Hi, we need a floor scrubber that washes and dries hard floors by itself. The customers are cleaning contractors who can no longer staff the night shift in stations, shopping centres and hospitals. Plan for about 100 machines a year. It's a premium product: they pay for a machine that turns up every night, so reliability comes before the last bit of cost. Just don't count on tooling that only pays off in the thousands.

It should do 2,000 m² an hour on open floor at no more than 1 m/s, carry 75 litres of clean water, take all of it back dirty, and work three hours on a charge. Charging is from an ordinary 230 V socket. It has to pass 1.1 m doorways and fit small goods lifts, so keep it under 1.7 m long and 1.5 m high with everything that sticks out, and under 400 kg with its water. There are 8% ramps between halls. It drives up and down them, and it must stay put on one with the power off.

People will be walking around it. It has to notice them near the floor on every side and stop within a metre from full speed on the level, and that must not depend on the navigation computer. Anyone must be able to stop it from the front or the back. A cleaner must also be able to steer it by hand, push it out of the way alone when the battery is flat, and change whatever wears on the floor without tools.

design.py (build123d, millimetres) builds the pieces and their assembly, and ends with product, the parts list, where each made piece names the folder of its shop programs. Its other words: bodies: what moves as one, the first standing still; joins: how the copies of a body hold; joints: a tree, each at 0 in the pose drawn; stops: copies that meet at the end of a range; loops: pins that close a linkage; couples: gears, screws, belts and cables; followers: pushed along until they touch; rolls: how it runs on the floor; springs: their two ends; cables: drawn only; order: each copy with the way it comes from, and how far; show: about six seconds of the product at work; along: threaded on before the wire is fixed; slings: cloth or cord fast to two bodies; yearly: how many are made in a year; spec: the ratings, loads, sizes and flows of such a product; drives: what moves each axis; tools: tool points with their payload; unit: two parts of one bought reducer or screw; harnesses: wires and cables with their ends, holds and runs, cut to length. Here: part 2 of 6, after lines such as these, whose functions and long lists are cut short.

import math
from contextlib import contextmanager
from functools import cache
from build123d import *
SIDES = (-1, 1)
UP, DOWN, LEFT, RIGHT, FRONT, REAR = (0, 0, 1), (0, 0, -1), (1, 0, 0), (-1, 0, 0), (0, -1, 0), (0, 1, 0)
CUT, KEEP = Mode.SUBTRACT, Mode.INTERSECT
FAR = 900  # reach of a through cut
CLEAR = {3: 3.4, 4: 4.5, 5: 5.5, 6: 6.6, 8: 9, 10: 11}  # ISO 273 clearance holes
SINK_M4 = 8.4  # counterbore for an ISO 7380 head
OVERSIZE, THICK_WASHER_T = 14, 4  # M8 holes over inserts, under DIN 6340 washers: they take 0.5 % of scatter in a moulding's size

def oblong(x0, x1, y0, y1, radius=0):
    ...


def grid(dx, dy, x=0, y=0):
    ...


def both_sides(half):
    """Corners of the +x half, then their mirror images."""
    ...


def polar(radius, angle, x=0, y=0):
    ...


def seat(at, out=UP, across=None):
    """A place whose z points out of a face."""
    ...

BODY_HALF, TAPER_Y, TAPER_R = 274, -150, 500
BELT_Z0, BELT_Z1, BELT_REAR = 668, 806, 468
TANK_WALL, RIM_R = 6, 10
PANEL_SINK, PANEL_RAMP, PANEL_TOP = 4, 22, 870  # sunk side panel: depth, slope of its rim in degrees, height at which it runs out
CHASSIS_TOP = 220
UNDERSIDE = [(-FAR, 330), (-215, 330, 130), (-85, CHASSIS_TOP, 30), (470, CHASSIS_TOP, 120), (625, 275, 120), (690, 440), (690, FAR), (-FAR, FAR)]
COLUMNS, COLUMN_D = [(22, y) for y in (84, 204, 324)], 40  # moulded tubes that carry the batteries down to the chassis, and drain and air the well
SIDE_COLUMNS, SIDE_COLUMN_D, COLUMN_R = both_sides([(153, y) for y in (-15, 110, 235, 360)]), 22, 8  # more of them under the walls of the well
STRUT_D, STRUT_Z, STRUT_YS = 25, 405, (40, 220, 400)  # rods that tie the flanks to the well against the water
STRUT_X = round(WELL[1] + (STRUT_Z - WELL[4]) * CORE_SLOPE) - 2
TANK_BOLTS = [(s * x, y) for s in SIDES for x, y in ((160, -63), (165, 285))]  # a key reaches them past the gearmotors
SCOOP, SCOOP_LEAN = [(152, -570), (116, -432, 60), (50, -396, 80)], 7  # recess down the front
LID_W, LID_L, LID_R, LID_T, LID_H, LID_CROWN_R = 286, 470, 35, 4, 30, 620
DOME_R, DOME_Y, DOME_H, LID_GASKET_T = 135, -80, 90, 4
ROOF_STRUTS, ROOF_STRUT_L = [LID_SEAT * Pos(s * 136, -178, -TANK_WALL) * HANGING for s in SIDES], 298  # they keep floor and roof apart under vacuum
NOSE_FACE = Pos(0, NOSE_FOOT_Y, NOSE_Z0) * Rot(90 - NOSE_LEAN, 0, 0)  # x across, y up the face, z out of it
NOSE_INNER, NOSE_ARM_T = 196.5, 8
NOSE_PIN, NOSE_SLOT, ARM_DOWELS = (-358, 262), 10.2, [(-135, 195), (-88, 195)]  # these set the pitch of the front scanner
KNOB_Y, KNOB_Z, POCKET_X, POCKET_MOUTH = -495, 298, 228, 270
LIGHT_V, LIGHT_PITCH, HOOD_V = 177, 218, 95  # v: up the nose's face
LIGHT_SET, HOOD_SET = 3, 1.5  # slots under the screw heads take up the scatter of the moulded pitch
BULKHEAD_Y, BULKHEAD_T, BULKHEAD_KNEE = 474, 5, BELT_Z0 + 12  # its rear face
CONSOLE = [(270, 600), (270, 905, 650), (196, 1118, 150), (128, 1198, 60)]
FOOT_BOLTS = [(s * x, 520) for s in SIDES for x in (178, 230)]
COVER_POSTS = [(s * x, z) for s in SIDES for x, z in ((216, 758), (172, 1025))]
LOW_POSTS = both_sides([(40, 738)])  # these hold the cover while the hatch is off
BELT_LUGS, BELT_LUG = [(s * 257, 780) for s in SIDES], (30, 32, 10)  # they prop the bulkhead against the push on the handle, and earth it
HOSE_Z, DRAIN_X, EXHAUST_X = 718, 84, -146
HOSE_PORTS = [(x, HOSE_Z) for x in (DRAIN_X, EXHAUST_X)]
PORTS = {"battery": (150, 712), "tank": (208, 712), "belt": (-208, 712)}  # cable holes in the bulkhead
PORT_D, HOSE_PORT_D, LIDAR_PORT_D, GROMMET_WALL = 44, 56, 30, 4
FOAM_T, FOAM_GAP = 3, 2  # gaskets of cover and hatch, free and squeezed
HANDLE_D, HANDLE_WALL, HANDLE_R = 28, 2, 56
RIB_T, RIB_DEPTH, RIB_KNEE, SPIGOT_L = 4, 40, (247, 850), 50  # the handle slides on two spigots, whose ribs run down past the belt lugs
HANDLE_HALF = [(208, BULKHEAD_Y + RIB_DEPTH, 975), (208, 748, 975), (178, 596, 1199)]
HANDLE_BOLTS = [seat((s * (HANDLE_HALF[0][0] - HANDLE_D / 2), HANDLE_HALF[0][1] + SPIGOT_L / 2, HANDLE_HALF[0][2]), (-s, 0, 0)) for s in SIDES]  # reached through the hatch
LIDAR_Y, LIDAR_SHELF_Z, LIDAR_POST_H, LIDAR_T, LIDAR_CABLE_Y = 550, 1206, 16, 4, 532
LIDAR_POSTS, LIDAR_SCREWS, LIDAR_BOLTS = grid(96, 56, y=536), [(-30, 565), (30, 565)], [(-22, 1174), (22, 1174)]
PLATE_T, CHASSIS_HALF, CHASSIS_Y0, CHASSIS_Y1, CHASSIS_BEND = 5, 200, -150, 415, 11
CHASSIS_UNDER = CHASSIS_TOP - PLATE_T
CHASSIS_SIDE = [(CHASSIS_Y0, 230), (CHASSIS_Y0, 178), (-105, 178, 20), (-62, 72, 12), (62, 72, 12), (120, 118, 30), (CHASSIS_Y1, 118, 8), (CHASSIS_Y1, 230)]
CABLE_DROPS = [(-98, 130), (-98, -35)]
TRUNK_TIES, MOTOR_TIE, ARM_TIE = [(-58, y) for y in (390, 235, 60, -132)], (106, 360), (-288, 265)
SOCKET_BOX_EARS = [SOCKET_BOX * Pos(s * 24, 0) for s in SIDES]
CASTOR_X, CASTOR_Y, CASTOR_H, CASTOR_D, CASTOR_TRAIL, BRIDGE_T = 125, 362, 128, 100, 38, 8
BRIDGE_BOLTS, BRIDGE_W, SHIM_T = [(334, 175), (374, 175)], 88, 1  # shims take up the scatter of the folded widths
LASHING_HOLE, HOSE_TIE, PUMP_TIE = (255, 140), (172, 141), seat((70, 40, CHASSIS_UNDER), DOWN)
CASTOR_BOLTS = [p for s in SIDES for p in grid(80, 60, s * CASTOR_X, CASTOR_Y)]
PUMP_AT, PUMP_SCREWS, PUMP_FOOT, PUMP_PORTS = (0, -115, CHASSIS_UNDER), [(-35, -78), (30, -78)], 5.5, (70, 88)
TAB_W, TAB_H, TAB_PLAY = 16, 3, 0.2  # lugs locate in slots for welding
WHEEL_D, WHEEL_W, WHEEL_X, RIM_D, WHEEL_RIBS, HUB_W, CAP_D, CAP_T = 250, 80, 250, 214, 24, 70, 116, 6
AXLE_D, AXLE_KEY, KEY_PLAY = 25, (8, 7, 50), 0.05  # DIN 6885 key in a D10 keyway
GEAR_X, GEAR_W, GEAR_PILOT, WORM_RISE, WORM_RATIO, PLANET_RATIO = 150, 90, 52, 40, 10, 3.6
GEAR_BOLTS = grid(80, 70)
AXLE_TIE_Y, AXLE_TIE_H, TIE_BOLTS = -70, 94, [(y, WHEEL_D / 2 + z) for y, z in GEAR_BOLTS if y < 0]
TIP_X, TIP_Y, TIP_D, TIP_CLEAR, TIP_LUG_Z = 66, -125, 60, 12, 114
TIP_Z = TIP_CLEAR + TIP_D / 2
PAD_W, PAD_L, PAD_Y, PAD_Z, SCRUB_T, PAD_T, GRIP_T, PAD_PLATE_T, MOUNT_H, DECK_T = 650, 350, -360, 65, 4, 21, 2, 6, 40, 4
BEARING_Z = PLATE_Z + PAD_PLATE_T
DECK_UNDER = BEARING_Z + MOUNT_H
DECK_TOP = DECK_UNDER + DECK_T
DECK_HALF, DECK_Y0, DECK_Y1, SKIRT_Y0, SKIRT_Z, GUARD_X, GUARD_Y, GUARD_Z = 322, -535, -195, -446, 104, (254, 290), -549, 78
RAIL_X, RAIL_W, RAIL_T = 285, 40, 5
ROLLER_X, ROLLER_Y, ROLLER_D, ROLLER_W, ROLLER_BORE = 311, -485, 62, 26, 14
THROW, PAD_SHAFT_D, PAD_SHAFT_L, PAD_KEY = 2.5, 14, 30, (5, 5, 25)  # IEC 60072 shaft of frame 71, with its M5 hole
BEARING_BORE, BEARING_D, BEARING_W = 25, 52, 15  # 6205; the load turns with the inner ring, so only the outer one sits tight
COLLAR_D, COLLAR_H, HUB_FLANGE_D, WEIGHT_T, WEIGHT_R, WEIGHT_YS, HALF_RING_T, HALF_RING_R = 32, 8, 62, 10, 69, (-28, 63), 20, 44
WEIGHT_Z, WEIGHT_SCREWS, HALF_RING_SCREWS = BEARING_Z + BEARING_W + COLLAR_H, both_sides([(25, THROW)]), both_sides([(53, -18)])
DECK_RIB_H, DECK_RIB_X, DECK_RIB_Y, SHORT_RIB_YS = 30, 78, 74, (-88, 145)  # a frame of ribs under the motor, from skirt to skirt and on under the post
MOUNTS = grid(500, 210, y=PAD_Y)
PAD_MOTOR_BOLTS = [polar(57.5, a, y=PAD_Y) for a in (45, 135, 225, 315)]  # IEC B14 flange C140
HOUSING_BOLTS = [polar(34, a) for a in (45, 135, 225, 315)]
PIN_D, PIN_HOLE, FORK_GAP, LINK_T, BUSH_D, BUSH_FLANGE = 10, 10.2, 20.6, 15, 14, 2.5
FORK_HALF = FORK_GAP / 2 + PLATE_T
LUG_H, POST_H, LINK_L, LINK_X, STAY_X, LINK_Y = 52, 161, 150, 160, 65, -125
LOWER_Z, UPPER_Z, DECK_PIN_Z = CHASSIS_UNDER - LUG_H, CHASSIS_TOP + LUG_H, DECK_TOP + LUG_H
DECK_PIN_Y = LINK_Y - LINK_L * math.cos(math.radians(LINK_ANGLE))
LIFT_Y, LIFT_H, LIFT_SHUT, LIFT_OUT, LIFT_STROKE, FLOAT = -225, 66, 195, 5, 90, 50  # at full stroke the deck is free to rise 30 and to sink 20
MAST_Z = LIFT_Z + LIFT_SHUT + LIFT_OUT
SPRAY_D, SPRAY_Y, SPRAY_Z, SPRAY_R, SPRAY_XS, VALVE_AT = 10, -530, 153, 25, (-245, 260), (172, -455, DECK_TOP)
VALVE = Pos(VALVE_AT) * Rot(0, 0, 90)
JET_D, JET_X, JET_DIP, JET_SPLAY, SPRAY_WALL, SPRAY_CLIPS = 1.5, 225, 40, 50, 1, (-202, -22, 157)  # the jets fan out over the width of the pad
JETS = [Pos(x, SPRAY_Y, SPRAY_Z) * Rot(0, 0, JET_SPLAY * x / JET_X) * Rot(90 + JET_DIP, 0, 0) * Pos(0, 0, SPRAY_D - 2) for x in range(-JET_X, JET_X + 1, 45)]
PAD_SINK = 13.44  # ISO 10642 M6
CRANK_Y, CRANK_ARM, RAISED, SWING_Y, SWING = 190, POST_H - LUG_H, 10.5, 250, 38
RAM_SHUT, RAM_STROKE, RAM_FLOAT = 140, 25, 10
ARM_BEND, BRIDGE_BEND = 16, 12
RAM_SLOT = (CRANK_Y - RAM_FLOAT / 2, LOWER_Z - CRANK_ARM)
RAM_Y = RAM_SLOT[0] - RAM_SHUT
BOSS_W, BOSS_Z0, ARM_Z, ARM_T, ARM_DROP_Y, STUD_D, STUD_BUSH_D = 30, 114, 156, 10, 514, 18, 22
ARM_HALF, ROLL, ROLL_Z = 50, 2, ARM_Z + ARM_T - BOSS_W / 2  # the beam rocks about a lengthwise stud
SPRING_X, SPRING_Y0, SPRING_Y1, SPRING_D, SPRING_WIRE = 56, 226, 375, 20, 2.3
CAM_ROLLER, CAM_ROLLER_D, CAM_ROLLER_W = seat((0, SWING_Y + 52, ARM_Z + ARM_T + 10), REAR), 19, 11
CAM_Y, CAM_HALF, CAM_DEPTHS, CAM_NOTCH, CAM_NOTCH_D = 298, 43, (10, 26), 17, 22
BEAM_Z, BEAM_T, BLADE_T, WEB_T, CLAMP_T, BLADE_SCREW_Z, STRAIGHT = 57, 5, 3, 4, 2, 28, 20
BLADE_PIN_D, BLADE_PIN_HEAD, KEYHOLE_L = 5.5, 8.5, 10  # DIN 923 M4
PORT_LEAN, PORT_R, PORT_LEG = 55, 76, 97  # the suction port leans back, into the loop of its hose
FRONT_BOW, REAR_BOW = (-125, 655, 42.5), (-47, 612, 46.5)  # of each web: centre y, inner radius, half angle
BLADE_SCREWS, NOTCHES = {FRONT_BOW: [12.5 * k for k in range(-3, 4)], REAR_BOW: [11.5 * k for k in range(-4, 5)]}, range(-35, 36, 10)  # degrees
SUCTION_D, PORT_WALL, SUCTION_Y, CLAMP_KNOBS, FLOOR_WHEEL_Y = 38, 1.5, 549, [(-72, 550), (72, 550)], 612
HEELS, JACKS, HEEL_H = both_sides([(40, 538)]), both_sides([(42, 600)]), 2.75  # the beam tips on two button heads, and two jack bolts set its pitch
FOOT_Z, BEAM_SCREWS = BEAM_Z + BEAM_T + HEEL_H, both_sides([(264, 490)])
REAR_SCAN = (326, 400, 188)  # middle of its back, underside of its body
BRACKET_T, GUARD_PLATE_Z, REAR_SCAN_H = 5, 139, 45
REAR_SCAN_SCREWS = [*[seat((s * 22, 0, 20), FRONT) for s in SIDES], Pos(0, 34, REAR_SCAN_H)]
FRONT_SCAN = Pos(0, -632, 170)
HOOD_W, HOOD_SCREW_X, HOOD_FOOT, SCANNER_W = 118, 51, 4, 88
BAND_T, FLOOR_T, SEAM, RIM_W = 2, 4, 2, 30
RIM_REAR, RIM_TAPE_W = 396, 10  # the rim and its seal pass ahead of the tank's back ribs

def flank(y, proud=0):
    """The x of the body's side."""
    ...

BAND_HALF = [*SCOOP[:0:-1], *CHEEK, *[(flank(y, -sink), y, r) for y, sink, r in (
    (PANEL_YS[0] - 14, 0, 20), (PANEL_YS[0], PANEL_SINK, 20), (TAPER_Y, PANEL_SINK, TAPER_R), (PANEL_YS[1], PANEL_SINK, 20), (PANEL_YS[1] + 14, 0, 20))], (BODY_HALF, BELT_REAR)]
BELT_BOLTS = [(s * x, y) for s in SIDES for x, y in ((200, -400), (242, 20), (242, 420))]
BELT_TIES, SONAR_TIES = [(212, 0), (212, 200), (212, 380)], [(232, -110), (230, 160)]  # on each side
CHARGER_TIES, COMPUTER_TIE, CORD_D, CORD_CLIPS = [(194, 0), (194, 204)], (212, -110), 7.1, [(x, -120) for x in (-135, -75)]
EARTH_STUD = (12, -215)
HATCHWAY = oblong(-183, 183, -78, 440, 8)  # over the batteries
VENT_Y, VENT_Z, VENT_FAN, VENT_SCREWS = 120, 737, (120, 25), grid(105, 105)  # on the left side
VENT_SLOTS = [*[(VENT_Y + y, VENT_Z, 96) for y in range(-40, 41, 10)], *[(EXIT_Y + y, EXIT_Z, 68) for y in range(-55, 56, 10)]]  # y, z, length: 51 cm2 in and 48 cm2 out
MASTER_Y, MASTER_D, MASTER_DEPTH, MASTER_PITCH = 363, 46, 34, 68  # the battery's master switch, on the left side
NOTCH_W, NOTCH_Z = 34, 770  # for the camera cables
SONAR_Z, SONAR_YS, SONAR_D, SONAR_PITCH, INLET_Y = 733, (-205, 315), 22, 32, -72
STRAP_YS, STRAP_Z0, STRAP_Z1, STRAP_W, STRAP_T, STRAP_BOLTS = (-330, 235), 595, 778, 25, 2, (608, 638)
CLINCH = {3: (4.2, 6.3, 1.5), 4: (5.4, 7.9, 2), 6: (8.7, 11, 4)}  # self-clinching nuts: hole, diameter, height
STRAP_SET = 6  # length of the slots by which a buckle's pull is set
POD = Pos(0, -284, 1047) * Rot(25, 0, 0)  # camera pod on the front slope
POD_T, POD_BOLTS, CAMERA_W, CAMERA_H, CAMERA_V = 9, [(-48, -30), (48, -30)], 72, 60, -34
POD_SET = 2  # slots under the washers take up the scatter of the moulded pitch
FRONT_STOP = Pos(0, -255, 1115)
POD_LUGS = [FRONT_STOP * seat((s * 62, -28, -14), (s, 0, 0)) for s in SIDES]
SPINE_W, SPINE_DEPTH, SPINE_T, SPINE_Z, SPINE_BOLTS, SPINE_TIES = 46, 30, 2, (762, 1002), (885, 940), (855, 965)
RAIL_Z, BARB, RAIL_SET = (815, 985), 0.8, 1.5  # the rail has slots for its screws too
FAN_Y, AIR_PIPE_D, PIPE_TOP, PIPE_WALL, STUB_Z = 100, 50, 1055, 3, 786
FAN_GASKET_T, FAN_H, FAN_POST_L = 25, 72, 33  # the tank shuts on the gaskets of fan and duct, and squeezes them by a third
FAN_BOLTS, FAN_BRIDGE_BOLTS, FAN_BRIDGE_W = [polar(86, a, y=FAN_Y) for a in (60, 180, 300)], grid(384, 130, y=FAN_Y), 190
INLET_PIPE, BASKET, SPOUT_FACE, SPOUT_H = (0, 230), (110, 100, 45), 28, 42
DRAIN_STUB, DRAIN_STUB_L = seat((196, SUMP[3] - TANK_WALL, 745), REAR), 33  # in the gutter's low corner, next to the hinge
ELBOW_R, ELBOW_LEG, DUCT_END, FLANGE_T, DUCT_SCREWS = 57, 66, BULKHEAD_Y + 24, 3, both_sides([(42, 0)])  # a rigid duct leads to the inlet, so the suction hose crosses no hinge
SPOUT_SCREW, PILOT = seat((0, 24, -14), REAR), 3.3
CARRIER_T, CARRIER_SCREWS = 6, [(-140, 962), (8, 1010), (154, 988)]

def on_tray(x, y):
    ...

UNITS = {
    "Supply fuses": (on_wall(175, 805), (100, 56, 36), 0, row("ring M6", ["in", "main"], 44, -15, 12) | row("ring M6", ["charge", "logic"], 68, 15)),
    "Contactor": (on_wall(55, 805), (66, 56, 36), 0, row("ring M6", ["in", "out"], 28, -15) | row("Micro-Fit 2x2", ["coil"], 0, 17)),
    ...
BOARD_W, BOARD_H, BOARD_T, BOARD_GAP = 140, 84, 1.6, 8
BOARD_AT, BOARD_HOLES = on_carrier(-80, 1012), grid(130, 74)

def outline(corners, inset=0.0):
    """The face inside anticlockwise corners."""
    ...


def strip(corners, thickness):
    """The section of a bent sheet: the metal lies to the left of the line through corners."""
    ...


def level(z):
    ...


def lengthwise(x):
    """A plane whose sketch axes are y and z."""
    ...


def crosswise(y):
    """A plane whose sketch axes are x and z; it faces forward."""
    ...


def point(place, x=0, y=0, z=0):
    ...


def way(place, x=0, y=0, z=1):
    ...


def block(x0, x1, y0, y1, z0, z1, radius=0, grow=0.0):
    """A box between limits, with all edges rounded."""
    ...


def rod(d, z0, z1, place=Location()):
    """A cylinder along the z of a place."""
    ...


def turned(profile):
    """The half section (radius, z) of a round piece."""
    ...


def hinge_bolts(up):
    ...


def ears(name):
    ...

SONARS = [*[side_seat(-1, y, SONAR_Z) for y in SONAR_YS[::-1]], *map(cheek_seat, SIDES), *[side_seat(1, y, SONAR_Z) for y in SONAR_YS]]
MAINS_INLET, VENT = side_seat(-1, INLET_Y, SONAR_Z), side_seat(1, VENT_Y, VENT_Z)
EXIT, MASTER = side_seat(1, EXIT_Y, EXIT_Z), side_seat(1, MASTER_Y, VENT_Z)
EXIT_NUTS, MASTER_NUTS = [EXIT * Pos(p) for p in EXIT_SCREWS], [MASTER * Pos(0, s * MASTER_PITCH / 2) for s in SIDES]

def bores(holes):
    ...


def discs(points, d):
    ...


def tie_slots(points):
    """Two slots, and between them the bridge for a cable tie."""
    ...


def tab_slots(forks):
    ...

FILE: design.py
def make_lid_gasket():
    rim = oblong(-LID_W / 2, LID_W / 2, -LID_L / 2, LID_L / 2, LID_R)
    with BuildPart() as gasket:
        with BuildSketch():
            add(outline(rim, -2))
            add(outline(rim, 16), mode=CUT)
        extrude(amount=LID_GASKET_T)
    return gasket.part


def ring(outer, inner, length):
    with BuildPart() as tube:
        with BuildSketch():
            Circle(outer / 2)
            Circle(inner / 2, mode=CUT)
        extrude(amount=length)
    return tube.part


def make_fan_gasket():
    """Soft foam: about 140 N squeeze both gaskets home, and the vacuum draws each onto its pipe."""
    return ring(84, AIR_PIPE_D + 6, FAN_GASKET_T)


def make_duct_gasket():
    return ring(70, SUCTION_D + 6, FAN_GASKET_T)


def strut(length):
    with BuildPart() as bar:
        with BuildSketch():
            Circle(STRUT_D / 2)
        extrude(amount=length)
    return bar.part


def make_flank_strut():
    """Spun through its hole onto the far wall, and then welded round in the hole"""
    return strut(BODY_HALF - TANK_WALL - STRUT_X)


def make_roof_strut():
    return strut(ROOF_STRUT_L)


def make_duct():
    return ring(SUCTION_D, SUCTION_D - 2 * PORT_WALL, DUCT_END - INLET_PIPE[1] - ELBOW_LEG)


def make_duct_flange():
    """One holds the duct on the bulkhead, and one carries its gasket"""
    with BuildPart() as flange:
        with BuildSketch():
            add(outline([(54, 0, 8), (0, 48, 35), (-54, 0, 8), (0, -48, 35)]))
            add([*discs([(0, 0)], SUCTION_D + 0.2), *discs(DUCT_SCREWS, CLEAR[5])], mode=CUT)
        extrude(amount=FLANGE_T)
    return flange.part


def make_air_pipe():
    return ring(AIR_PIPE_D, AIR_PIPE_D - 2 * PIPE_WALL, PIPE_TOP - STUB_Z)


INLET_PILOT = (Pos(0, 0, PIPE_TOP - STUB_Z) * SPOUT_SCREW, PILOT, 12)


def make_inlet_pipe():
    with BuildPart() as pipe:
        add(ring(SUCTION_D, SUCTION_D - 2 * PIPE_WALL, PIPE_TOP - STUB_Z))
        add(bores([INLET_PILOT]), mode=CUT)
    return pipe.part


def make_drain_stub():
    return ring(SUCTION_D, SUCTION_D - 2 * PIPE_WALL, DRAIN_STUB_L)


def make_spout():
    """Turns the dirty water sideways into the basket, which hangs in its frame"""
    half, reach = BASKET[0] / 2 + 1, SPOUT_FACE + BASKET[1] + 2
    with BuildPart() as spout:
        with BuildSketch(level(SPOUT_H)):
            add(outline(oblong(-half - 6, half + 6, -reach - 6, 10 - SPOUT_FACE, 4)))
            add(outline(oblong(-half, half, -reach, -SPOUT_FACE)), mode=CUT)
        extrude(amount=-12)
        add(block(-32, 32, -SPOUT_FACE, 24, -28, SPOUT_H, 4))
        add([rod(SUCTION_D + 0.4, -30, 0), rod(PILOT, -8, 0, SPOUT_SCREW), rod(SUCTION_D - 2 * PIPE_WALL, 0, 20), block(-27, 27, -40, 19, 4, SPOUT_H - 4, 8)], mode=CUT)
    return spout.part


def make_basket():
    """Its far wall stops the jet, and the water leaves through the slots. It lifts out by its ears"""
    w, reach, depth = BASKET
    with BuildPart() as basket:
        extrude(lengthwise(0) * strip([(-reach, SPOUT_H), (-reach, -depth, 2), (0, -depth, 2), (0, 0)], 1), w / 2 - 3, both=True)
        extrude(crosswise(-reach / 2) * strip(both_sides([(-w / 2, SPOUT_H), (-w / 2, -depth, 2)]), 1), reach / 2 - 3, both=True)
        for side in SIDES:
            extrude(lengthwise(side * w / 2) * outline([(-reach - 7, SPOUT_H), (7, SPOUT_H), (7, SPOUT_H + 12, 4), (-reach - 7, SPOUT_H + 12, 4)]), -side)
        with BuildSketch(level(-depth)):
            with Locations((0, -reach / 2)), GridLocations(7, 0, 13, 1):
                SlotOverall(reach - 22, 3, rotation=90)
        extrude(amount=1, mode=CUT)
    return basket.part


# ---------------------------------------------------------------- chassis
def make_chassis():
    axle = WHEEL_D / 2
    with BuildPart() as chassis:
        extrude(crosswise(0) * strip(both_sides([(CHASSIS_HALF, 0), (CHASSIS_HALF, CHASSIS_TOP, CHASSIS_BEND)]), PLATE_T), FAR, both=True)
        with BuildSketch(lengthwise(0)):
            add(outline(CHASSIS_SIDE))
            with Locations((0, axle / 2)):  # the gearbox's pilot rises into this slot
                SlotCenterToCenter(axle, GEAR_PILOT + 0.4, rotation=90, mode=CUT)
            add([*discs([(y, axle + z) for y, z in GEAR_BOLTS], CLEAR[8]), *discs(BRIDGE_BOLTS, CLEAR[8]), *discs(ARM_DOWELS, 6), *discs([LASHING_HOLE], 20)], mode=CUT)
            add(tie_slots([HOSE_TIE]), mode=CUT)
        extrude(amount=FAR, both=True, mode=KEEP)
        with BuildSketch(level(CHASSIS_UNDER)):
            add([*discs(TANK_BOLTS, OVERSIZE), *discs([*PUMP_SCREWS, point(PUMP_TIE)[:2]], 4), *discs(CABLE_DROPS, PORT_D), *tie_slots(TRUNK_TIES + both_sides([MOTOR_TIE]))])
            add([*discs([(x + 10, y) for x, y in COLUMNS], 24), *discs(SIDE_COLUMNS, 10)])  # the battery well drains here
            with Locations((0, CAM_Y)):
                Rectangle(TAB_W + TAB_PLAY, LINK_T + TAB_PLAY)
            add(tab_slots([*[(x, LINK_Y) for x in (-LINK_X, 0, STAY_X, LINK_X)], (0, CRANK_Y), (0, RAM_Y)]))
        extrude(amount=PLATE_T, mode=CUT)
    return chassis.part


def make_castor_bridge():
    half = CHASSIS_HALF - PLATE_T - SHIM_T
    with BuildPart() as bridge:
        extrude(crosswise(CASTOR_Y) * strip(both_sides([(-half, 200), (-half, CASTOR_H, BRIDGE_T + BRIDGE_BEND)]), BRIDGE_T), BRIDGE_W / 2, both=True)
        extrude([level(CASTOR_H) * d for d in discs(CASTOR_BOLTS, 8)], BRIDGE_T, mode=CUT)
        extrude([lengthwise(0) * d for d in discs(BRIDGE_BOLTS, 8)], FAR, both=True, mode=CUT)
    return bridge.part


def make_axle_tie():
    """Joins the gearboxes, so that the wheels don't splay the chassis."""
    half = GEAR_X - GEAR_W / 2 - SHIM_T
    with BuildPart() as tie_bar:
        extrude(level(WHEEL_D / 2) * strip(both_sides([(-half, -28), (-half, AXLE_TIE_Y, CHASSIS_BEND)]), PLATE_T), AXLE_TIE_H / 2, both=True)
        extrude([lengthwise(0) * d for d in discs(TIE_BOLTS, CLEAR[8])], FAR, both=True, mode=CUT)
        extrude([crosswise(AXLE_TIE_Y) * slot for slot in tab_slots(both_sides([(TIP_X, TIP_LUG_Z)]))], -PLATE_T, mode=CUT)
    return tie_bar.part


def cheek(corners, eye, slot=0):
    """One side of a welded fork, standing on a locating tab."""
    with BuildPart() as plate:
        with BuildSketch(lengthwise(0)):
            add(outline([(-TAB_W / 2, 0), (-TAB_W / 2, -TAB_H), (TAB_W / 2, -TAB_H), (TAB_W / 2, 0), *corners]))
            with Locations((eye[0], eye[1] - slot / 2)):
                SlotCenterToCenter(slot, PIN_HOLE, rotation=90, mode=CUT) if slot else Circle(PIN_HOLE / 2, mode=CUT)
        extrude(amount=PLATE_T / 2, both=True)
    return plate.part


def make_lug():
    return cheek(both_sides([(22, 0), (12, LUG_H + 14, 12)]), (0, LUG_H))


def make_lift_lug():
    """In work the pin is free in the slot, and the deck presses on the floor with its weight."""
    return cheek(both_sides([(22, 0), (13, LIFT_H + 14, 12)]), (0, LIFT_H), FLOAT)


def make_post():
    return cheek([(45, 0), (11, POST_H + 13, 11), (-12, POST_H + 13, 11), (-12, 0)], (0, POST_H))


def make_mast():
    reach, height = LIFT_Y - LINK_Y, MAST_Z - CHASSIS_TOP
    return cheek([(22, 0), (12, height + 42, 45), (reach - 14, height + 14, 12), (reach - 14, height - 12, 12), (-24, height - 12, 10), (-24, 0)], (reach, height))


def make_tip_lug():
    drop, reach = TIP_Z - TIP_LUG_Z, AXLE_TIE_Y - TIP_Y
    return cheek([(30, 0), (30, 10, 5), (drop + 8, reach + 14, 14), (drop - 14, reach + 14, 12), (drop - 14, reach - 10, 14), (-30, 0)], (drop, reach))

def make_nose_arm():
    """Two dowels place it for welding. Its shoulder carries the solution tank's overhang, its jaw takes a pin of the nose, and its tip the knob."""
    y, top, low = NOSE_PIN[0], NOSE_PIN[1] + NOSE_SLOT / 2, NOSE_PIN[1] - NOSE_SLOT / 2
    jaw = [(y - 34, KNOB_Z - 18, 8), (y - 12, top, 8), (y + 8, top, 2), (y + 8, low, 2), (y - 12, low, 4), (y - 20, low - 6, 3), (y - 16, low - 14, 3), (y + 70, low - 14, 20)]
    shoulder = [(-262, UNDERSIDE[0][1], 6), (-322, UNDERSIDE[0][1], 6), (-338, KNOB_Z + 16, 10)]
    with BuildPart() as arm:
        with BuildSketch(lengthwise(0)):
            add(outline([(-75, 182, 4), (-75, 208, 4), (-160, 208, 20), *shoulder, (KNOB_Y - 20, KNOB_Z + 16, 12), (KNOB_Y - 20, KNOB_Z - 16, 12), *jaw, (-185, 182, 40)]))
            add([*discs([(KNOB_Y, KNOB_Z)], 8), *discs([(ARM_TIE[0], ARM_TIE[1] + s * 6) for s in SIDES], 6.5), *discs([point(e)[1:] for e in SOCKET_BOX_EARS], 4), *discs(ARM_DOWELS, 6)], mode=CUT)
        extrude(amount=NOSE_ARM_T / 2, both=True)
    return arm.part


def revolved(profile):
    with BuildPart() as piece:
        revolve(turned(profile), Axis.Z)
    return piece.part


def pin_profile(d, head, grip, groove, clip):
    """A headed pin from z = 0 down, with a DIN 6799 groove."""
    r, neck, tip = d / 2 - 0.02, -grip - clip - 0.05, -grip - clip - 3
    return [(0, tip), (r - 0.8, tip), (r, tip + 0.8), (r, neck), (groove / 2, neck), (groove / 2, -grip), (r, -grip), (r, 0), (head / 2, 0), (head / 2, 3), (0, 3)]


def bush_profile(bore, d, length, play):
    r, inner = d / 2 + 0.035, (bore + play) / 2  # pressed into a reamed seat, which closes the bore by the interference
    return [(inner, -length), (r - 0.5, -length), (r, 0.5 - length), (r, 0), (d / 2 + 4, 0), (d / 2 + 4, BUSH_FLANGE), (inner, BUSH_FLANGE)]


def eccentric_profile():
    """Seat h6, a little shorter than the ring that the end washer clamps; collar; flange, which bears on the shaft's shoulder."""
    r, tip, flange, top = BEARING_BORE / 2 - 0.003, 0.3 - BEARING_W, COLLAR_H + WEIGHT_T, DECK_TOP - BEARING_Z - BEARING_W
    return [(0, tip), (r - 0.5, tip), (r, tip + 0.5), (r, 0), (COLLAR_D / 2, 0), (COLLAR_D / 2, flange), (HUB_FLANGE_D / 2, flange), (HUB_FLANGE_D / 2, top), (0, top)]


PIN_GRIP, STUD_GRIP = 2 * FORK_HALF + 0.6, ARM_Z + ARM_T - BOSS_Z0 + BUSH_FLANGE + 0.5
PROFILES = {
    "pivot_pin": pin_profile(PIN_D, 15, PIN_GRIP, 8, 1),
    "swing_stud": pin_profile(STUD_D, 24, STUD_GRIP, 12, 1.3),
    "link_bush": bush_profile(PIN_D, BUSH_D, 7, 0.12),
    "swing_bush": bush_profile(STUD_D, STUD_BUSH_D, 14, 0.2),
    "hub_cap": [(CLEAR[8] / 2, -CAP_T), (CAP_D / 2 - 14, -CAP_T), (CAP_D / 2, -2), (CAP_D / 2, 0), (CLEAR[8] / 2, 0)],
    "roller_axle": [(4, -ROLLER_W - 3), (ROLLER_BORE / 2 - 0.6, -ROLLER_W - 3), (ROLLER_BORE / 2 - 0.1, -ROLLER_W - 2.5), (ROLLER_BORE / 2 - 0.1, 0), (12, 0), (12, 3), (4, 3)],
    "handle_plug": [(0, -SPIGOT_L), (HANDLE_D / 2 - HANDLE_WALL - 1, -SPIGOT_L), (HANDLE_D / 2 - HANDLE_WALL - 0.15, 2 - SPIGOT_L),
                    (HANDLE_D / 2 - HANDLE_WALL - 0.15, 0), (HANDLE_D / 2, 0), (HANDLE_D / 2, RIB_DEPTH), (0, RIB_DEPTH)],
    "eccentric": eccentric_profile(),
    "bearing_housing": [(BEARING_D / 2 + 0.5, 0), (41.5, 0), (42, 0.5), (42, BEARING_W + 4), (23, BEARING_W + 4), (23, BEARING_W), (BEARING_D / 2 - 0.012, BEARING_W), (BEARING_D / 2 - 0.012, 0.5)],  # seat N7
}


def make_pivot_pin():
    return revolved(PROFILES["pivot_pin"])


def make_link_bush():
    return revolved(PROFILES["link_bush"])


def make_hub_cap():
    return revolved(PROFILES["hub_cap"])


def make_link():
    with BuildPart() as link:
        with BuildSketch(lengthwise(0)):
            with Locations((-LINK_L / 2, 0)):
                SlotCenterToCenter(LINK_L, 30)
            add(discs([(0, 0), (-LINK_L, 0)], BUSH_D), mode=CUT)
        extrude(amount=LINK_T / 2, both=True)
    return link.part


def scanner_bracket():
    """Back, roof and guard of a scanner. At the window's height the metal stands only inboard, so the scanner sees along the flank."""
    x, y, z = REAR_SCAN
    root, neck, roof = x - 74, x - 26, z + REAR_SCAN_H + BRACKET_T
    knee = roof - 2 * BRACKET_T
    with BuildPart() as bracket:
        extrude(crosswise(y) * outline([(CHASSIS_HALF + 12, 150), (neck, 150), (neck, z, 4), (x + 40, z, 4), (x + 40, knee), (x - 40, knee), (x - 62, 205, 10), (CHASSIS_HALF + 12, 205)]), BRACKET_T)
        extrude(level(150) * strip([(CHASSIS_HALF + 12, y), (CHASSIS_HALF, y, 2 * BRACKET_T), (CHASSIS_HALF, 320)], BRACKET_T), 55)
        extrude(lengthwise(x) * strip([(y + 50, roof), (y - BRACKET_T, roof, 2 * BRACKET_T), (y - BRACKET_T, knee - 1)], BRACKET_T), 40, both=True)
        extrude(lengthwise(root) * strip([(y - BRACKET_T, 150), (y - BRACKET_T, GUARD_PLATE_Z, 2 * BRACKET_T), (y + 10, GUARD_PLATE_Z)], BRACKET_T), neck - root)
        extrude(level(GUARD_PLATE_Z) * outline([(root, y + 10), (x + 45, y + 10, 20), (x + 45, y + 92, 35), (x - 35, y + 92, 35), (root, y + 30, 20)]), BRACKET_T)
        extrude([lengthwise(CHASSIS_HALF) * d for d in discs(BRIDGE_BOLTS, CLEAR[8])], BRACKET_T, mode=CUT)
        add([rod(CLEAR[6], 0, BRACKET_T, Pos(REAR_SCAN) * place) for place in REAR_SCAN_SCREWS], mode=CUT)
    return bracket.part


def make_left_scanner_bracket():
    return scanner_bracket()


def make_right_scanner_bracket():
    return mirror(scanner_bracket(), Plane.YZ)


# ---------------------------------------------------------------- deck
VALVE_FEET = both_sides([(21, 0)])
VALVE_SCREWS = [point(VALVE, *foot)[:2] for foot in VALVE_FEET]
CLIP_SCREWS = [(x, SPRAY_Y + 16) for x in SPRAY_CLIPS]
DECK_TIE = (-105, -300)


def make_deck_pan():
    flat, bend = DECK_HALF - 10, 2 * DECK_T
    with BuildPart() as pan:
        with BuildSketch(level(DECK_UNDER)):
            add(outline(both_sides([(GUARD_X[1], DECK_Y0), (ROLLER_X + 16, ROLLER_Y - 12, 12), (ROLLER_X + 16, ROLLER_Y + 14, 12), (flat, ROLLER_Y + 26, 4), (flat, DECK_Y1)])))
        extrude(amount=DECK_T)
        extrude(crosswise(DECK_Y1) * strip(both_sides([(DECK_HALF, SKIRT_Z), (DECK_HALF, DECK_TOP, bend)]), DECK_T), DECK_Y1 - SKIRT_Y0)
        for x in (GUARD_X[0], -GUARD_X[1]):  # fingers that guard the pad's front edge
            extrude(lengthwise(x) * strip([(DECK_Y0, DECK_TOP), (GUARD_Y, DECK_TOP, bend), (GUARD_Y, GUARD_Z)], DECK_T), GUARD_X[1] - GUARD_X[0])
        with BuildSketch(level(DECK_UNDER)):
            add([*discs([(0, PAD_Y)], 95.3), *discs([*PAD_MOTOR_BOLTS, (ROLLER_X, ROLLER_Y), (-ROLLER_X, ROLLER_Y)], CLEAR[8]), *discs(MOUNTS, CLEAR[6]), *discs(VALVE_SCREWS + CLIP_SCREWS, 4)])
            add([*tab_slots([*[(x, DECK_PIN_Y) for x in (-LINK_X, STAY_X, LINK_X)], (0, LIFT_Y)]), *tie_slots([DECK_TIE])])
        extrude(amount=DECK_T, mode=CUT)
    return pan.part


def make_deck_rail():
    with BuildPart() as rail:
        extrude(outline(oblong(-RAIL_W / 2, RAIL_W / 2, ROLLER_Y + 18, DECK_Y1 - 2, 4)), RAIL_T)
    return rail.part


def halvings(reach, z0):
    """The two slots by which a rib crosses the others."""
    half = (PLATE_T + TAB_PLAY) / 2
    return [outline(oblong(s * reach - half, s * reach + half, z0 - TAB_PLAY, z0 + DECK_RIB_H / 2 + TAB_PLAY)) for s in SIDES]


def make_deck_rib():
    """Its arches clear the screw of the water valve"""
    half = DECK_HALF - DECK_T - TAB_PLAY / 2
    with BuildPart() as rib:
        with BuildSketch(crosswise(0)):
            add(outline(both_sides([(half, -DECK_RIB_H), (half, -5), (half - 5, 0)])))
            add([*discs(both_sides([(VALVE_AT[0], 0)]), 16), *halvings(DECK_RIB_X, -DECK_RIB_H)], mode=CUT)
        extrude(amount=PLATE_T / 2, both=True)
    return rib.part


def make_short_rib():
    with BuildPart() as rib:
        with BuildSketch(lengthwise(0)):
            add(outline(oblong(*SHORT_RIB_YS, -DECK_RIB_H, 0)))
            add(halvings(DECK_RIB_Y, -DECK_RIB_H / 2), mode=CUT)
        extrude(amount=PLATE_T / 2, both=True)
    return rib.part


def make_roller_axle():
    return revolved(PROFILES["roller_axle"])


def make_pad_plate():
    with BuildPart() as plate:
        with BuildSketch():
            RectangleRounded(PAD_W - 4, PAD_L - 4, 30)
            Circle(22, mode=CUT)
        extrude(amount=PAD_PLATE_T)
        with Locations([seat((x, y, 0), DOWN) for x, y in PAD_PLATE_HOLES]):
            CounterSinkHole(CLEAR[6] / 2, PAD_SINK / 2, counter_sink_angle=90)
    return plate.part


PAD_PLATE_HOLES = [*HOUSING_BOLTS, *[(x, y - PAD_Y) for x, y in MOUNTS]]


def keyway_reach(d, key):
    return (d + key[1]) / 2 - 0.2


def keyed_bore(d, key, y=0):
    """A bore with its DIN 6885 keyway toward +y."""
    half = (key[0] + KEY_PLAY) / 2
    return [*discs([(0, y)], d), outline(oblong(-half, half, y, y + keyway_reach(d, key)))]


def make_eccentric():
    with BuildPart() as hub:
        revolve(turned(PROFILES["eccentric"]), Axis.Z)
        extrude([*keyed_bore(PAD_SHAFT_D, PAD_KEY, -THROW), *discs([(x, 0) for x, _ in WEIGHT_SCREWS], 6)], FAR, both=True, mode=CUT)
    return hub.part


def make_counterweight():
    with BuildPart() as weight:
        with BuildSketch():
            Circle(WEIGHT_R)
            add(outline(oblong(-FAR, FAR, *WEIGHT_YS)), mode=KEEP)
            add(discs([(0, THROW)], COLLAR_D + 0.2), mode=CUT)
        extrude(amount=WEIGHT_T)
        with Locations([*[seat((x, y, 0), DOWN) for x, y in WEIGHT_SCREWS], *[Pos(x, y, WEIGHT_T) for x, y in HALF_RING_SCREWS]]):
            CounterSinkHole(CLEAR[6] / 2, PAD_SINK / 2, counter_sink_angle=90)
    return weight.part


def make_half_ring():
    with BuildPart() as weight:
        with BuildSketch():
            Circle(WEIGHT_R)
            Circle(HALF_RING_R, mode=CUT)
            add(outline(oblong(-FAR, FAR, -FAR, 0)), mode=KEEP)
            add(discs(HALF_RING_SCREWS, 6), mode=CUT)
        extrude(amount=-HALF_RING_T)
    return weight.part


def make_bearing_housing():
    with BuildPart() as housing:
        revolve(turned(PROFILES["bearing_housing"]), Axis.Z)
        extrude(discs(HOUSING_BOLTS, 6), 2 * BEARING_W, mode=CUT)
    return housing.part


def bent_tube(points, radius, d, wall):
    with BuildPart() as tube:
        with BuildLine():
            FilletPolyline(*points, radius=radius)
        with BuildSketch(Plane(points[0], z_dir=Vector(points[1]) - Vector(points[0]))):
            Circle(d / 2)
            Circle(d / 2 - wall, mode=CUT)
        sweep()
    return tube.part


SPRAY_PATH = [*[(x, SPRAY_Y, SPRAY_Z) for x in SPRAY_XS], (SPRAY_XS[1], VALVE_AT[1], SPRAY_Z), point(VALVE, 0, -12, SPRAY_Z - DECK_TOP)]


def make_spray_bar():
    with BuildPart() as bar:
        add(bent_tube(SPRAY_PATH, SPRAY_R, SPRAY_D, SPRAY_WALL))
        add([rod(JET_D, 2 - SPRAY_D, 0, jet) for jet in JETS], mode=CUT)
    return bar.part


# ---------------------------------------------------------------- squeegee
def make_bell_crank():
    nose, low = SWING_Y - BOSS_W / 2, LOWER_Z - CRANK_ARM
    with BuildPart() as crank:
        with BuildSketch(lengthwise(0)):
            add(outline([(CRANK_Y - RAM_FLOAT - 15, low - 15, 13), (CRANK_Y + 15, low - 15, 13), (CRANK_Y + 18, BOSS_Z0 + 4, 15),
                         (nose, BOSS_Z0 + 4), (nose, ARM_Z - 8), (SPRING_Y0, ARM_Z), (CRANK_Y + 17, ARM_Z),
                         (CRANK_Y + 17, LOWER_Z + 17, 15), (CRANK_Y - 17, LOWER_Z + 17, 15)]))
            add(discs([(CRANK_Y, LOWER_Z)], BUSH_D), mode=CUT)
            with Locations(RAM_SLOT):  # in work the pin is free here, and the squeegee follows the floor
                SlotCenterToCenter(RAM_FLOAT, PIN_HOLE, mode=CUT)
        extrude(amount=LINK_T / 2, both=True)
    return crank.part


def make_swing_boss():
    with BuildPart() as boss:
        with BuildSketch():
            Rectangle(BOSS_W, BOSS_W)
            Circle(STUD_BUSH_D / 2, mode=CUT)
        extrude(amount=ARM_Z - BUSH_FLANGE - BOSS_Z0)
    return boss.part


def make_swing_bush():
    return revolved(PROFILES["swing_bush"])


def make_swing_stud():
    return revolved(PROFILES["swing_stud"])


def make_spring_bar():
    with BuildPart() as bar:
        with BuildSketch():
            RectangleRounded(2 * SPRING_X + 16, 14, 3)
            add(discs([(s * SPRING_X, 0) for s in SIDES], 6), mode=CUT)
        extrude(amount=ARM_T)
    return bar.part


def make_centring_cam():
    apex, mouth = CAM_DEPTHS
    with BuildPart() as cam:
        with BuildSketch(crosswise(0)):
            add(outline(both_sides([(0, -apex), (CAM_HALF, -mouth, 1), (CAM_HALF, 0), (TAB_W / 2, 0), (TAB_W / 2, TAB_H)])))
            add(discs([(0, -CAM_NOTCH)], CAM_NOTCH_D), mode=CUT)
        extrude(amount=LINK_T / 2, both=True)
    return cam.part


def make_roller_lug():
    with BuildPart() as lug:
        with BuildSketch():
            add(outline(both_sides([(7.5, -8, 7), (10, CAM_ROLLER.position.Z - ARM_Z - ARM_T)])))
            Circle(4, mode=CUT)
        extrude(amount=-ARM_T)
    return lug.part


def make_centring_spring():
    return ring(SPRING_D, SPRING_D - 2 * SPRING_WIRE, SPRING_Y1 - SPRING_Y0)


def make_squeegee_arm():
    """Its fork carries the boss in which the hanger rocks, and the prongs are the hanger's stops"""
    slot, neck = (BOSS_W + TAB_PLAY) / 2, ARM_DROP_Y - ARM_T - BUSH_FLANGE
    with BuildPart() as arm:
        with BuildSketch(level(ARM_Z)):
            add(outline(both_sides([(21, SWING_Y - 20, 19), (25, SPRING_Y1, 8), (SPRING_X + 10, SPRING_Y1, 2), (SPRING_X + 10, SPRING_Y1 + 18, 6), (ARM_HALF, SPRING_Y1 + 36, 10),
                                    (ARM_HALF, ARM_DROP_Y), (23, ARM_DROP_Y), (23, neck, 2), (slot, neck), (slot, 438, 5)])))
            add([*discs([(0, SWING_Y)], STUD_D + 0.3), *discs([(s * SPRING_X, SPRING_Y1 + 8) for s in SIDES], 6)], mode=CUT)
        extrude(amount=ARM_T)
    return arm.part


def make_squeegee_hanger():
    front, tail, shoulder = ARM_DROP_Y - ARM_T, JACKS[0][1] + 12, ARM_Z - ARM_HALF * math.tan(math.radians(ROLL))
    with BuildPart() as hanger:
        extrude(lengthwise(0) * strip([(front, FAR), (front, FOOT_Z, ARM_BEND + ARM_T), (tail, FOOT_Z)], ARM_T), 120, both=True)
        with BuildSketch():
            add(outline(both_sides([(ARM_HALF, front), (ARM_HALF, ARM_DROP_Y + 20, 3), (95, ARM_DROP_Y + 20, 6), (95, 575, 6), (58, 575, 4), (58, tail, 8)])))
            add(discs(JACKS, 8), mode=CUT)
            with Locations([(x, y + 20) for x, y in CLAMP_KNOBS]):  # open, so that the beam pulls free when it strikes
                SlotCenterToCenter(40, CLEAR[8], rotation=90, mode=CUT)
        extrude(amount=FAR, mode=KEEP)
        with BuildSketch(crosswise(tail)):
            add(outline(both_sides([(120, 0), (120, shoulder), (20, shoulder, 2), (20, ROLL_Z + 16, 10)])))
            add([outline(oblong(-24, 24, 0, FOOT_Z + 35, 6)), *discs([(0, ROLL_Z)], STUD_D + 0.3)], mode=CUT)
        extrude(amount=FAR, mode=KEEP)
    return hanger.part


def bow(centre, radius, half):
    """Corners of an arc with straight ends, from its +x end round the rear."""
    x, y = polar(STRAIGHT, -half, *polar(radius, 90 - half, y=centre))
    return [(x, y), (0, centre + radius / math.cos(math.radians(half)), radius), (-x, y)]


def bow_seats(arc, offset, angles=None, z=BLADE_SCREW_Z):
    """Places on a squeegee layer, facing away from the suction channel."""
    out = -1 if arc == FRONT_BOW else 1
    return [seat((*polar(arc[1] + offset, 90 + a, y=arc[0]), z), (*polar(out, 90 + a), 0)) for a in angles or BLADE_SCREWS[arc]]


def layer(arc, offset, thickness, z0, z1, hole):
    with BuildPart() as band:
        extrude(level(z0) * strip(bow(arc[0], arc[1] + offset + thickness, arc[2]), thickness), z1 - z0)
        add([rod(hole, -6, 6, place) for place in bow_seats(arc, offset)], mode=CUT)
    return band.part


def make_front_web():
    return layer(FRONT_BOW, 0, WEB_T, 20, BEAM_Z, 4)


def make_rear_web():
    return layer(REAR_BOW, 0, WEB_T, 20, BEAM_Z, 4)


def blade_pins(arc):
    return [angle for angle in BLADE_SCREWS[arc] if angle]


def make_front_blade():
    with BuildPart() as blade:
        add(layer(FRONT_BOW, -BLADE_T, BLADE_T, 0, 2 * BLADE_SCREW_Z, BLADE_PIN_D + 1))
        for z in (0, 2 * BLADE_SCREW_Z):
            with Locations(bow_seats(FRONT_BOW, -BLADE_T, NOTCHES, z)):  # these admit the water
                Box(8, 20, 12, mode=CUT)
    return blade.part


def make_rear_blade():
    return layer(REAR_BOW, WEB_T, BLADE_T, 0, 2 * BLADE_SCREW_Z, BLADE_PIN_D + 1)


def blade_strap(arc, offset, z0):
    """A keyhole at each pin, and a round hole for the thumb screw."""
    slide, pins, neck = math.degrees(KEYHOLE_L / arc[1]), blade_pins(arc), BLADE_PIN_D + 0.5
    with BuildPart() as strap:
        add(layer(arc, offset, CLAMP_T, z0, BEAM_Z - 1, CLEAR[4]))
        with BuildSketch(*[Plane(place.position, x_dir=UP, z_dir=way(place)) for place in bow_seats(arc, offset, [a + slide / 2 for a in pins])]):
            SlotCenterToCenter(KEYHOLE_L + 1, neck, rotation=90)
        extrude(amount=6, both=True, mode=CUT)
        add([rod(BLADE_PIN_HEAD + 1, -6, 6, place) for place in bow_seats(arc, offset, [a + slide for a in pins])], mode=CUT)
    return strap.part


def make_front_clamp():
    return blade_strap(FRONT_BOW, -BLADE_T - CLAMP_T, 18)


def make_rear_clamp():
    return blade_strap(REAR_BOW, WEB_T + BLADE_T, 20)


END_SEAL, END_SEALS = (20, 50, 10), bow_seats(REAR_BOW, -5.1, (-44, 44), BEAM_Z - 25)


def make_end_seal():
    """Bedded in glue between the webs, it closes the end of the suction channel"""
    with BuildPart() as seal:
        Box(*END_SEAL)
    return seal.part


def make_squeegee_top():
    with BuildPart() as top:
        with BuildSketch():
            rear, front = bow(REAR_BOW[0], REAR_BOW[1] + 14, REAR_BOW[2]), bow(FRONT_BOW[0], FRONT_BOW[1] - 12, FRONT_BOW[2])
            add(outline([c if len(c) > 2 else (*c, 8) for c in rear + front[::-1]]))
            add(outline(oblong(-56, 56, SUCTION_Y, FLOOR_WHEEL_Y + 16, 14)))
            add([*discs([(0, SUCTION_Y)], SUCTION_D + 0.2), *discs([*CLAMP_KNOBS, (0, FLOOR_WHEEL_Y)], CLEAR[8]), *discs(HEELS, 5), *discs(BEAM_SCREWS, 6),
                 *discs([(s * 447, 366) for s in SIDES], 8)], mode=CUT)
        extrude(amount=BEAM_T)
    return top.part


PORT_MOUTH = Pos(0, 0, PORT_LEG) * Rot(-PORT_LEAN, 0, 0) * Pos(0, 0, PORT_LEG)
PORT_PATH = [(0, 0, 0), (0, 0, PORT_LEG), point(PORT_MOUTH)]


def make_suction_port():
    return bent_tube(PORT_PATH, PORT_R, SUCTION_D, PORT_WALL)


# ---------------------------------------------------------------- belt
def make_belt_band():
    path = both_sides(BAND_HALF)
    with BuildPart() as band:
        extrude(level(BELT_Z0 + SEAM) * strip(path[len(BAND_HALF):] + path[:len(BAND_HALF)], BAND_T), BELT_Z1 - BELT_Z0 - 2 * SEAM)
        add(bores([*[(place, SONAR_D + 0.5, 4) for place in [*SONARS, MAINS_INLET]], *[(place, CLINCH[3][0], 4) for place in SONAR_SCREWS],
                   *[(place, CLINCH[6][0], 4) for place in hinge_bolts(-1)], *[(VENT * Pos(p), CLEAR[4], 4) for p in VENT_SCREWS],
                   (MASTER, MASTER_D + 1, 4), *[(place, CLINCH[4][0], 4) for place in EXIT_NUTS + MASTER_NUTS]]), mode=CUT)
        with BuildSketch(lengthwise(BODY_HALF)):
            for y, z, length in VENT_SLOTS:
                with Locations((y, z)):
                    SlotOverall(length, 6, rotation=90)
        extrude(amount=-PANEL_SINK - BAND_T, mode=CUT)
        extrude(crosswise(SCOOP[-1][1]) * outline(oblong(-NOTCH_W / 2, NOTCH_W / 2, NOTCH_Z, FAR, 8)), 5, both=True, mode=CUT)
    return band.part


SONAR_SCREWS = [place * Pos(0, s * SONAR_PITCH / 2) for place in SONARS for s in SIDES]
FLOOR_MOUNTS = {p: on_tray(*p) for p in [*both_sides(BELT_TIES + SONAR_TIES), *CHARGER_TIES, (-COMPUTER_TIE[0], COMPUTER_TIE[1])]}
CORD_SCREW, CORD_EYE = Pos(0, 12), seat((0, 0, CORD_D / 2 + 1.5), LEFT)
CORD_SCREWS = [on_tray(*p) * CORD_SCREW for p in CORD_CLIPS]
TRAY_UNITS, CARRIER_UNITS = ["Computer", "Sonar hub", "Charger"], ["Converter", "Network switch"]
WALL_UNITS = [name for name in UNITS if name not in TRAY_UNITS + CARRIER_UNITS]


def make_belt_floor():
    tapped = [*[e for name in TRAY_UNITS for e in ears(name)], *CORD_SCREWS]
    with BuildPart() as floor:
        with BuildSketch():
            add(outline(both_sides(BAND_HALF), BAND_T + 0.15))
            add([outline(HATCHWAY), *discs(FAN_BRIDGE_BOLTS, CLINCH[6][0])], mode=CUT)
            add([*discs(BELT_BOLTS, OVERSIZE), *discs([point(place)[:2] for place in tapped], 4), *discs([*FLOOR_MOUNTS, EARTH_STUD], 4)], mode=CUT)
        extrude(amount=FLOOR_T)
    return floor.part


def make_fan_bridge():
    """A channel across the battery well, on which the vacuum motor stands"""
    y0, y1, bend, end = FAN_Y - FAN_BRIDGE_W / 2, FAN_Y + FAN_BRIDGE_W / 2, 10, FAN_BRIDGE_BOLTS[-1][0] + 10
    with BuildPart() as bridge:
        extrude(lengthwise(0) * strip([(y1, -26), (y1, FLOOR_T, bend), (y0, FLOOR_T, bend), (y0, -26)], FLOOR_T), HATCHWAY[1][0] - 4, both=True)
        extrude(outline(oblong(-end, end, y0 + bend + 6, y1 - bend - 6, 5)), FLOOR_T)
        extrude([*discs([(0, FAN_Y)], 110), *discs(FAN_BOLTS + FAN_BRIDGE_BOLTS, CLEAR[6])], FLOOR_T, mode=CUT)
    return bridge.part


RIM_HALF = [(flank(-370, -RIM_W), SCOOP[-1][1] + RIM_W, 20), (BODY_HALF - RIM_W, TAPER_Y, 200), (BODY_HALF - RIM_W, RIM_REAR, 20)]  # its inner edge


def make_belt_rim():
    inset = BAND_T + 0.15
    with BuildPart() as rim:
        with BuildSketch():
            add(outline(both_sides([*BAND_HALF[:-1], (BODY_HALF, BULKHEAD_Y - BULKHEAD_T - FOAM_GAP + inset)]), inset))
            add(outline(both_sides(RIM_HALF)), mode=CUT)
            add(outline(oblong(-NOTCH_W / 2, NOTCH_W / 2, -FAR, 0)), mode=CUT)
        extrude(amount=FLOOR_T)
    return rim.part


def make_belt_lug():
    with BuildPart() as lug:
        with BuildSketch():
            RectangleRounded(*BELT_LUG[:2], 2)
            Circle(3, mode=CUT)
        extrude(amount=BELT_LUG[2])
    return lug.part


def make_strap():
    with BuildPart() as strap:
        with BuildSketch():
            add(outline(oblong(-STRAP_W / 2, STRAP_W / 2, STRAP_Z0, STRAP_Z1, 8)))
            with Locations([(0, z) for z in STRAP_BOLTS]):
                SlotCenterToCenter(STRAP_SET, CLEAR[6], rotation=90, mode=CUT)
        extrude(amount=STRAP_T)
    return strap.part


# ---------------------------------------------------------------- console
def make_bulkhead():
    front, knee = BULKHEAD_Y - BULKHEAD_T, BULKHEAD_KNEE
    tapped, duct = [point(e)[::2] for name in WALL_UNITS for e in ears(name)], [(x, HOSE_Z) for x, _ in DUCT_SCREWS]
    with BuildPart() as bulkhead:
        with BuildSketch(crosswise(BULKHEAD_Y)):
            add(outline(both_sides([(CONSOLE[0][0], knee), *CONSOLE[1:]])))
            add([*discs(HOSE_PORTS, HOSE_PORT_D), *discs(PORTS.values(), PORT_D), *discs(tapped, 4), *discs(COVER_POSTS + LOW_POSTS + LIDAR_BOLTS + duct, 5)], mode=CUT)
            add([*discs([(0, HOSE_Z)], SUCTION_D + 6), *discs(CARRIER_SCREWS, 6), *discs(BELT_LUGS, CLEAR[6])], mode=CUT)
        extrude(amount=BULKHEAD_T)
        for side in SIDES:
            extrude(lengthwise(side * 197) * strip([(front, knee), (front, BELT_Z0, 2 * BULKHEAD_T), (545, BELT_Z0)], BULKHEAD_T), 55, both=True)
        extrude([level(BELT_Z0) * d for d in discs(FOOT_BOLTS, OVERSIZE)], BULKHEAD_T, mode=CUT)
    return bulkhead.part


def make_bulkhead_rib():
    """Above its knee it leans in, and lies against the handle's spigot"""
    across, up = RIB_KNEE[0] - HANDLE_HALF[0][0], HANDLE_HALF[0][2] - RIB_KNEE[1]
    lean = math.degrees(math.atan2(across, up) - math.asin(HANDLE_D / 2 / math.hypot(across, up)))
    with BuildPart() as rib:
        extrude(crosswise(0) * strip([polar(up + 20, 90 + lean, *RIB_KNEE), (*RIB_KNEE, RIB_T), (RIB_KNEE[0], BULKHEAD_KNEE + 4)], RIB_T), RIB_DEPTH / 2, both=True)
    return rib.part

def make_carrier():
    """Board, converter and network switch come out on it through the hatch"""
    tapped = [*[e for name in CARRIER_UNITS for e in ears(name)], *[BOARD_AT * Pos(p) for p in BOARD_HOLES]]
    with BuildPart() as carrier:
        with BuildSketch(crosswise(BULKHEAD_Y)):
            add(outline([(x, z, 4) for x, z in ((-155, 954), (-8, 954), (-8, 979), (163, 979), (163, 1082), (-12, 1082), (-12, 1058), (-155, 1058))]))
            add([*discs([point(place)[::2] for place in tapped], 4), *discs(CARRIER_SCREWS, CLEAR[6])], mode=CUT)
        extrude(amount=-CARRIER_T)
    return carrier.part


HANDLE_PATH = both_sides(HANDLE_HALF)


def make_handle():
    with BuildPart() as handle:
        add(bent_tube(HANDLE_PATH, HANDLE_R, HANDLE_D, HANDLE_WALL))
        add(bores([(place, CLEAR[8], 6) for place in HANDLE_BOLTS]), mode=CUT)
    return handle.part


def make_handle_plug():
    with BuildPart() as spigot:
        revolve(turned(PROFILES["handle_plug"]), Axis.Z)
        extrude(lengthwise(0) * discs([(0, -SPIGOT_L / 2)], 8)[0], HANDLE_D, both=True, mode=CUT)
    return spigot.part


def make_lidar_bracket():
    front = BULKHEAD_Y - BULKHEAD_T - LIDAR_T
    with BuildPart() as bracket:
        extrude(lengthwise(0) * strip([(500, LIDAR_SHELF_Z), (front, LIDAR_SHELF_Z, 2 * LIDAR_T), (front, 1160)], LIDAR_T), 38, both=True)
        extrude(level(LIDAR_SHELF_Z) * outline(oblong(-58, 58, 494, 576, 8)), -LIDAR_T)
        extrude([level(LIDAR_SHELF_Z) * d for d in [*discs(LIDAR_POSTS, CLEAR[4]), *discs([(0, LIDAR_CABLE_Y)], LIDAR_PORT_D)]], -LIDAR_T, mode=CUT)
        extrude([crosswise(front) * d for d in discs(LIDAR_BOLTS, CLEAR[5])], -LIDAR_T, mode=CUT)
    return bracket.part


def make_lidar_plate():
    with BuildPart() as plate:
        with BuildSketch():
            add(outline(oblong(-57, 57, LIDAR_Y - 52, LIDAR_Y + 48, 8)))
            add([*discs(LIDAR_POSTS, 4), *discs(LIDAR_SCREWS, CLEAR[5]), *discs([(0, LIDAR_CABLE_Y)], 22)], mode=CUT)
        extrude(amount=LIDAR_T)
    return plate.part


# ---------------------------------------------------------------- printed covers
SPINE_INNER = SPINE_W / 2 - SPINE_T


def make_spine():
    """Covers the camera's cables, and snaps over the rail."""
    shell = (-SPINE_W / 2, SPINE_W / 2, SPINE_Z[0], SPINE_Z[1] + 30, -30, SPINE_DEPTH, 17)
    barb = [(SPINE_INNER, 0), (SPINE_INNER + 1, 0), (SPINE_INNER + 1, 2), (SPINE_INNER - BARB, 2), (SPINE_INNER - BARB, 1.4)]
    with BuildPart() as spine:
        add(block(*shell))
        add(block(*shell, -SPINE_T), mode=CUT)
        add(block(-SPINE_W, SPINE_W, 0, SPINE_Z[1], 0, FAR), mode=KEEP)
        mirror(extrude(crosswise(RAIL_Z[1]) * outline(barb), RAIL_Z[1] - RAIL_Z[0]), Plane.YZ)
        with Locations(grid(2 * SPINE_INNER - 2, RAIL_Z[1] - RAIL_Z[0] + 4.4, y=sum(RAIL_Z) / 2)):  # stops at the rail's ends
            Box(4, 4, 4, align=(Align.CENTER, Align.CENTER, Align.MIN))
    return spine.part


def make_spine_rail():
    half = SPINE_INNER - 0.2
    with BuildPart() as rail:
        extrude(crosswise(RAIL_Z[1]) * outline(both_sides([(half - 1, 0), (half - 1, 2.05), (half, 2.05), (half, 3), (half - 1, 4.5)])), RAIL_Z[1] - RAIL_Z[0])
        for z in SPINE_TIES:
            add(block(-10, 10, z - 3, z + 3, 0, 2), mode=CUT)
        extrude(tie_slots([(0, z) for z in SPINE_TIES]), 5, mode=CUT)
        for floor, width in ((0, CLEAR[4]), (2.5, SINK_M4)):
            with BuildSketch(level(floor)):
                with Locations([(0, z) for z in SPINE_BOLTS]):
                    SlotCenterToCenter(RAIL_SET, width, rotation=90)
            extrude(amount=FAR, mode=CUT)
    return rail.part


CAMERA_SCREWS = [(s * 22, CAMERA_V) for s in SIDES]


def make_camera_pod():
    """A sole for the camera, and behind it a level box for the stop button."""
    box, *lugs = (POD.inverse() * place for place in [FRONT_STOP, *POD_LUGS])
    with BuildPart() as pod:
        add([box * block(-52, 52, -50, 28, -90, 0, 8), *[puck(18, -14, 0, 2, lug) for lug in lugs]])
        add(block(-FAR, FAR, CAMERA_V + CAMERA_W / 2 + 1, FAR, 0, FAR), mode=KEEP)
        extrude(outline(oblong(-57, 57, CAMERA_V - CAMERA_W / 2, 20, 8)), POD_T)
        add(box * block(-52, 52, -50, 28, -90, 0, 8, -3) & block(-FAR, FAR, CAMERA_V + CAMERA_W / 2 + 4, FAR, -1, FAR), mode=CUT)
        add(block(-7, 7, -90, 20, -5, POD_T - 1.5, 2), mode=CUT)  # way for the stop button's cable
        add([rod(16.3, -5, 1, box), *[rod(PILOT, -16, 0, lug) for lug in lugs]], mode=CUT)
        with BuildSketch():
            with Locations(POD_BOLTS):
                SlotCenterToCenter(POD_SET, CLEAR[6])
        extrude(amount=POD_T, mode=CUT)
        with Locations([seat((x, y, 0), DOWN) for x, y in CAMERA_SCREWS]):
            CounterBoreHole(CLEAR[4] / 2, 4.2, 4, POD_T)
    return pod.part


def make_scanner_hood():
    face = FRONT_SCAN.inverse() * NOSE_FACE
    with BuildPart() as hood:
        extrude(lengthwise(0) * outline([(45, -40), (45, 78), (-48, 52), (-48, 0), (8, 0), (20, -40)]), HOOD_W / 2, both=True)
        fillet([e for e in hood.edges() if e.center().Z > 20 and e.center().Y < 40], 16)
        add([block(-SCANNER_W / 2, SCANNER_W / 2, -42, 60, -60, 44, grow=0.1), block(-51, 51, -60, 60, -60, 2), block(-42, 42, -12, 60, 30, 58, 6), block(-42, 42, 14, 60, 30, 65, 6)], mode=CUT)
        split(bisect_by=Plane(face))
        extrude(crosswise(-40) * outline(oblong(-4, 28, 14, 34, 3)), 10, mode=CUT)  # window for the status display
        for floor, width in ((0, CLEAR[4]), (HOOD_FOOT, SINK_M4)):
            with BuildSketch(Plane(face).offset(floor)):
                with Locations(both_sides([(HOOD_SCREW_X, HOOD_V)])):
                    SlotCenterToCenter(HOOD_SET, width)
            extrude(amount=FAR, mode=CUT)
        with Locations([seat((s * HOOD_W / 2, 0, 16), (s, 0, 0)) for s in SIDES]):
            CounterBoreHole(CLEAR[4] / 2, 4.2, 10, 20)
    return hood.part


def make_cleaning_board():
    with BuildPart() as board:
        with BuildSketch():
            Rectangle(BOARD_W, BOARD_H)
            add(discs(BOARD_HOLES, 4.3), mode=CUT)
        extrude(amount=BOARD_T)
    return board.part


# ---------------------------------------------------------------- bought: fasteners
def solid(plus, minus=()):
    """A bought part from the plain bodies of its catalogue drawing."""
    with BuildPart() as part:
        for body in plus:
            add(body)
        for body in minus:
            add(body, mode=CUT)
    return part.part


def hexagon(flats, z0, z1):
    return Solid.extrude(level(z0) * outline([polar(flats / math.sqrt(3), a) for a in range(0, 360, 60)]), (0, 0, z1 - z0))


def puck(d, z0, z1, radius, place=Location()):
    body = rod(d, z0, z1, place)
    return body.fillet(radius, body.edges().filter_by(GeomType.CIRCLE))
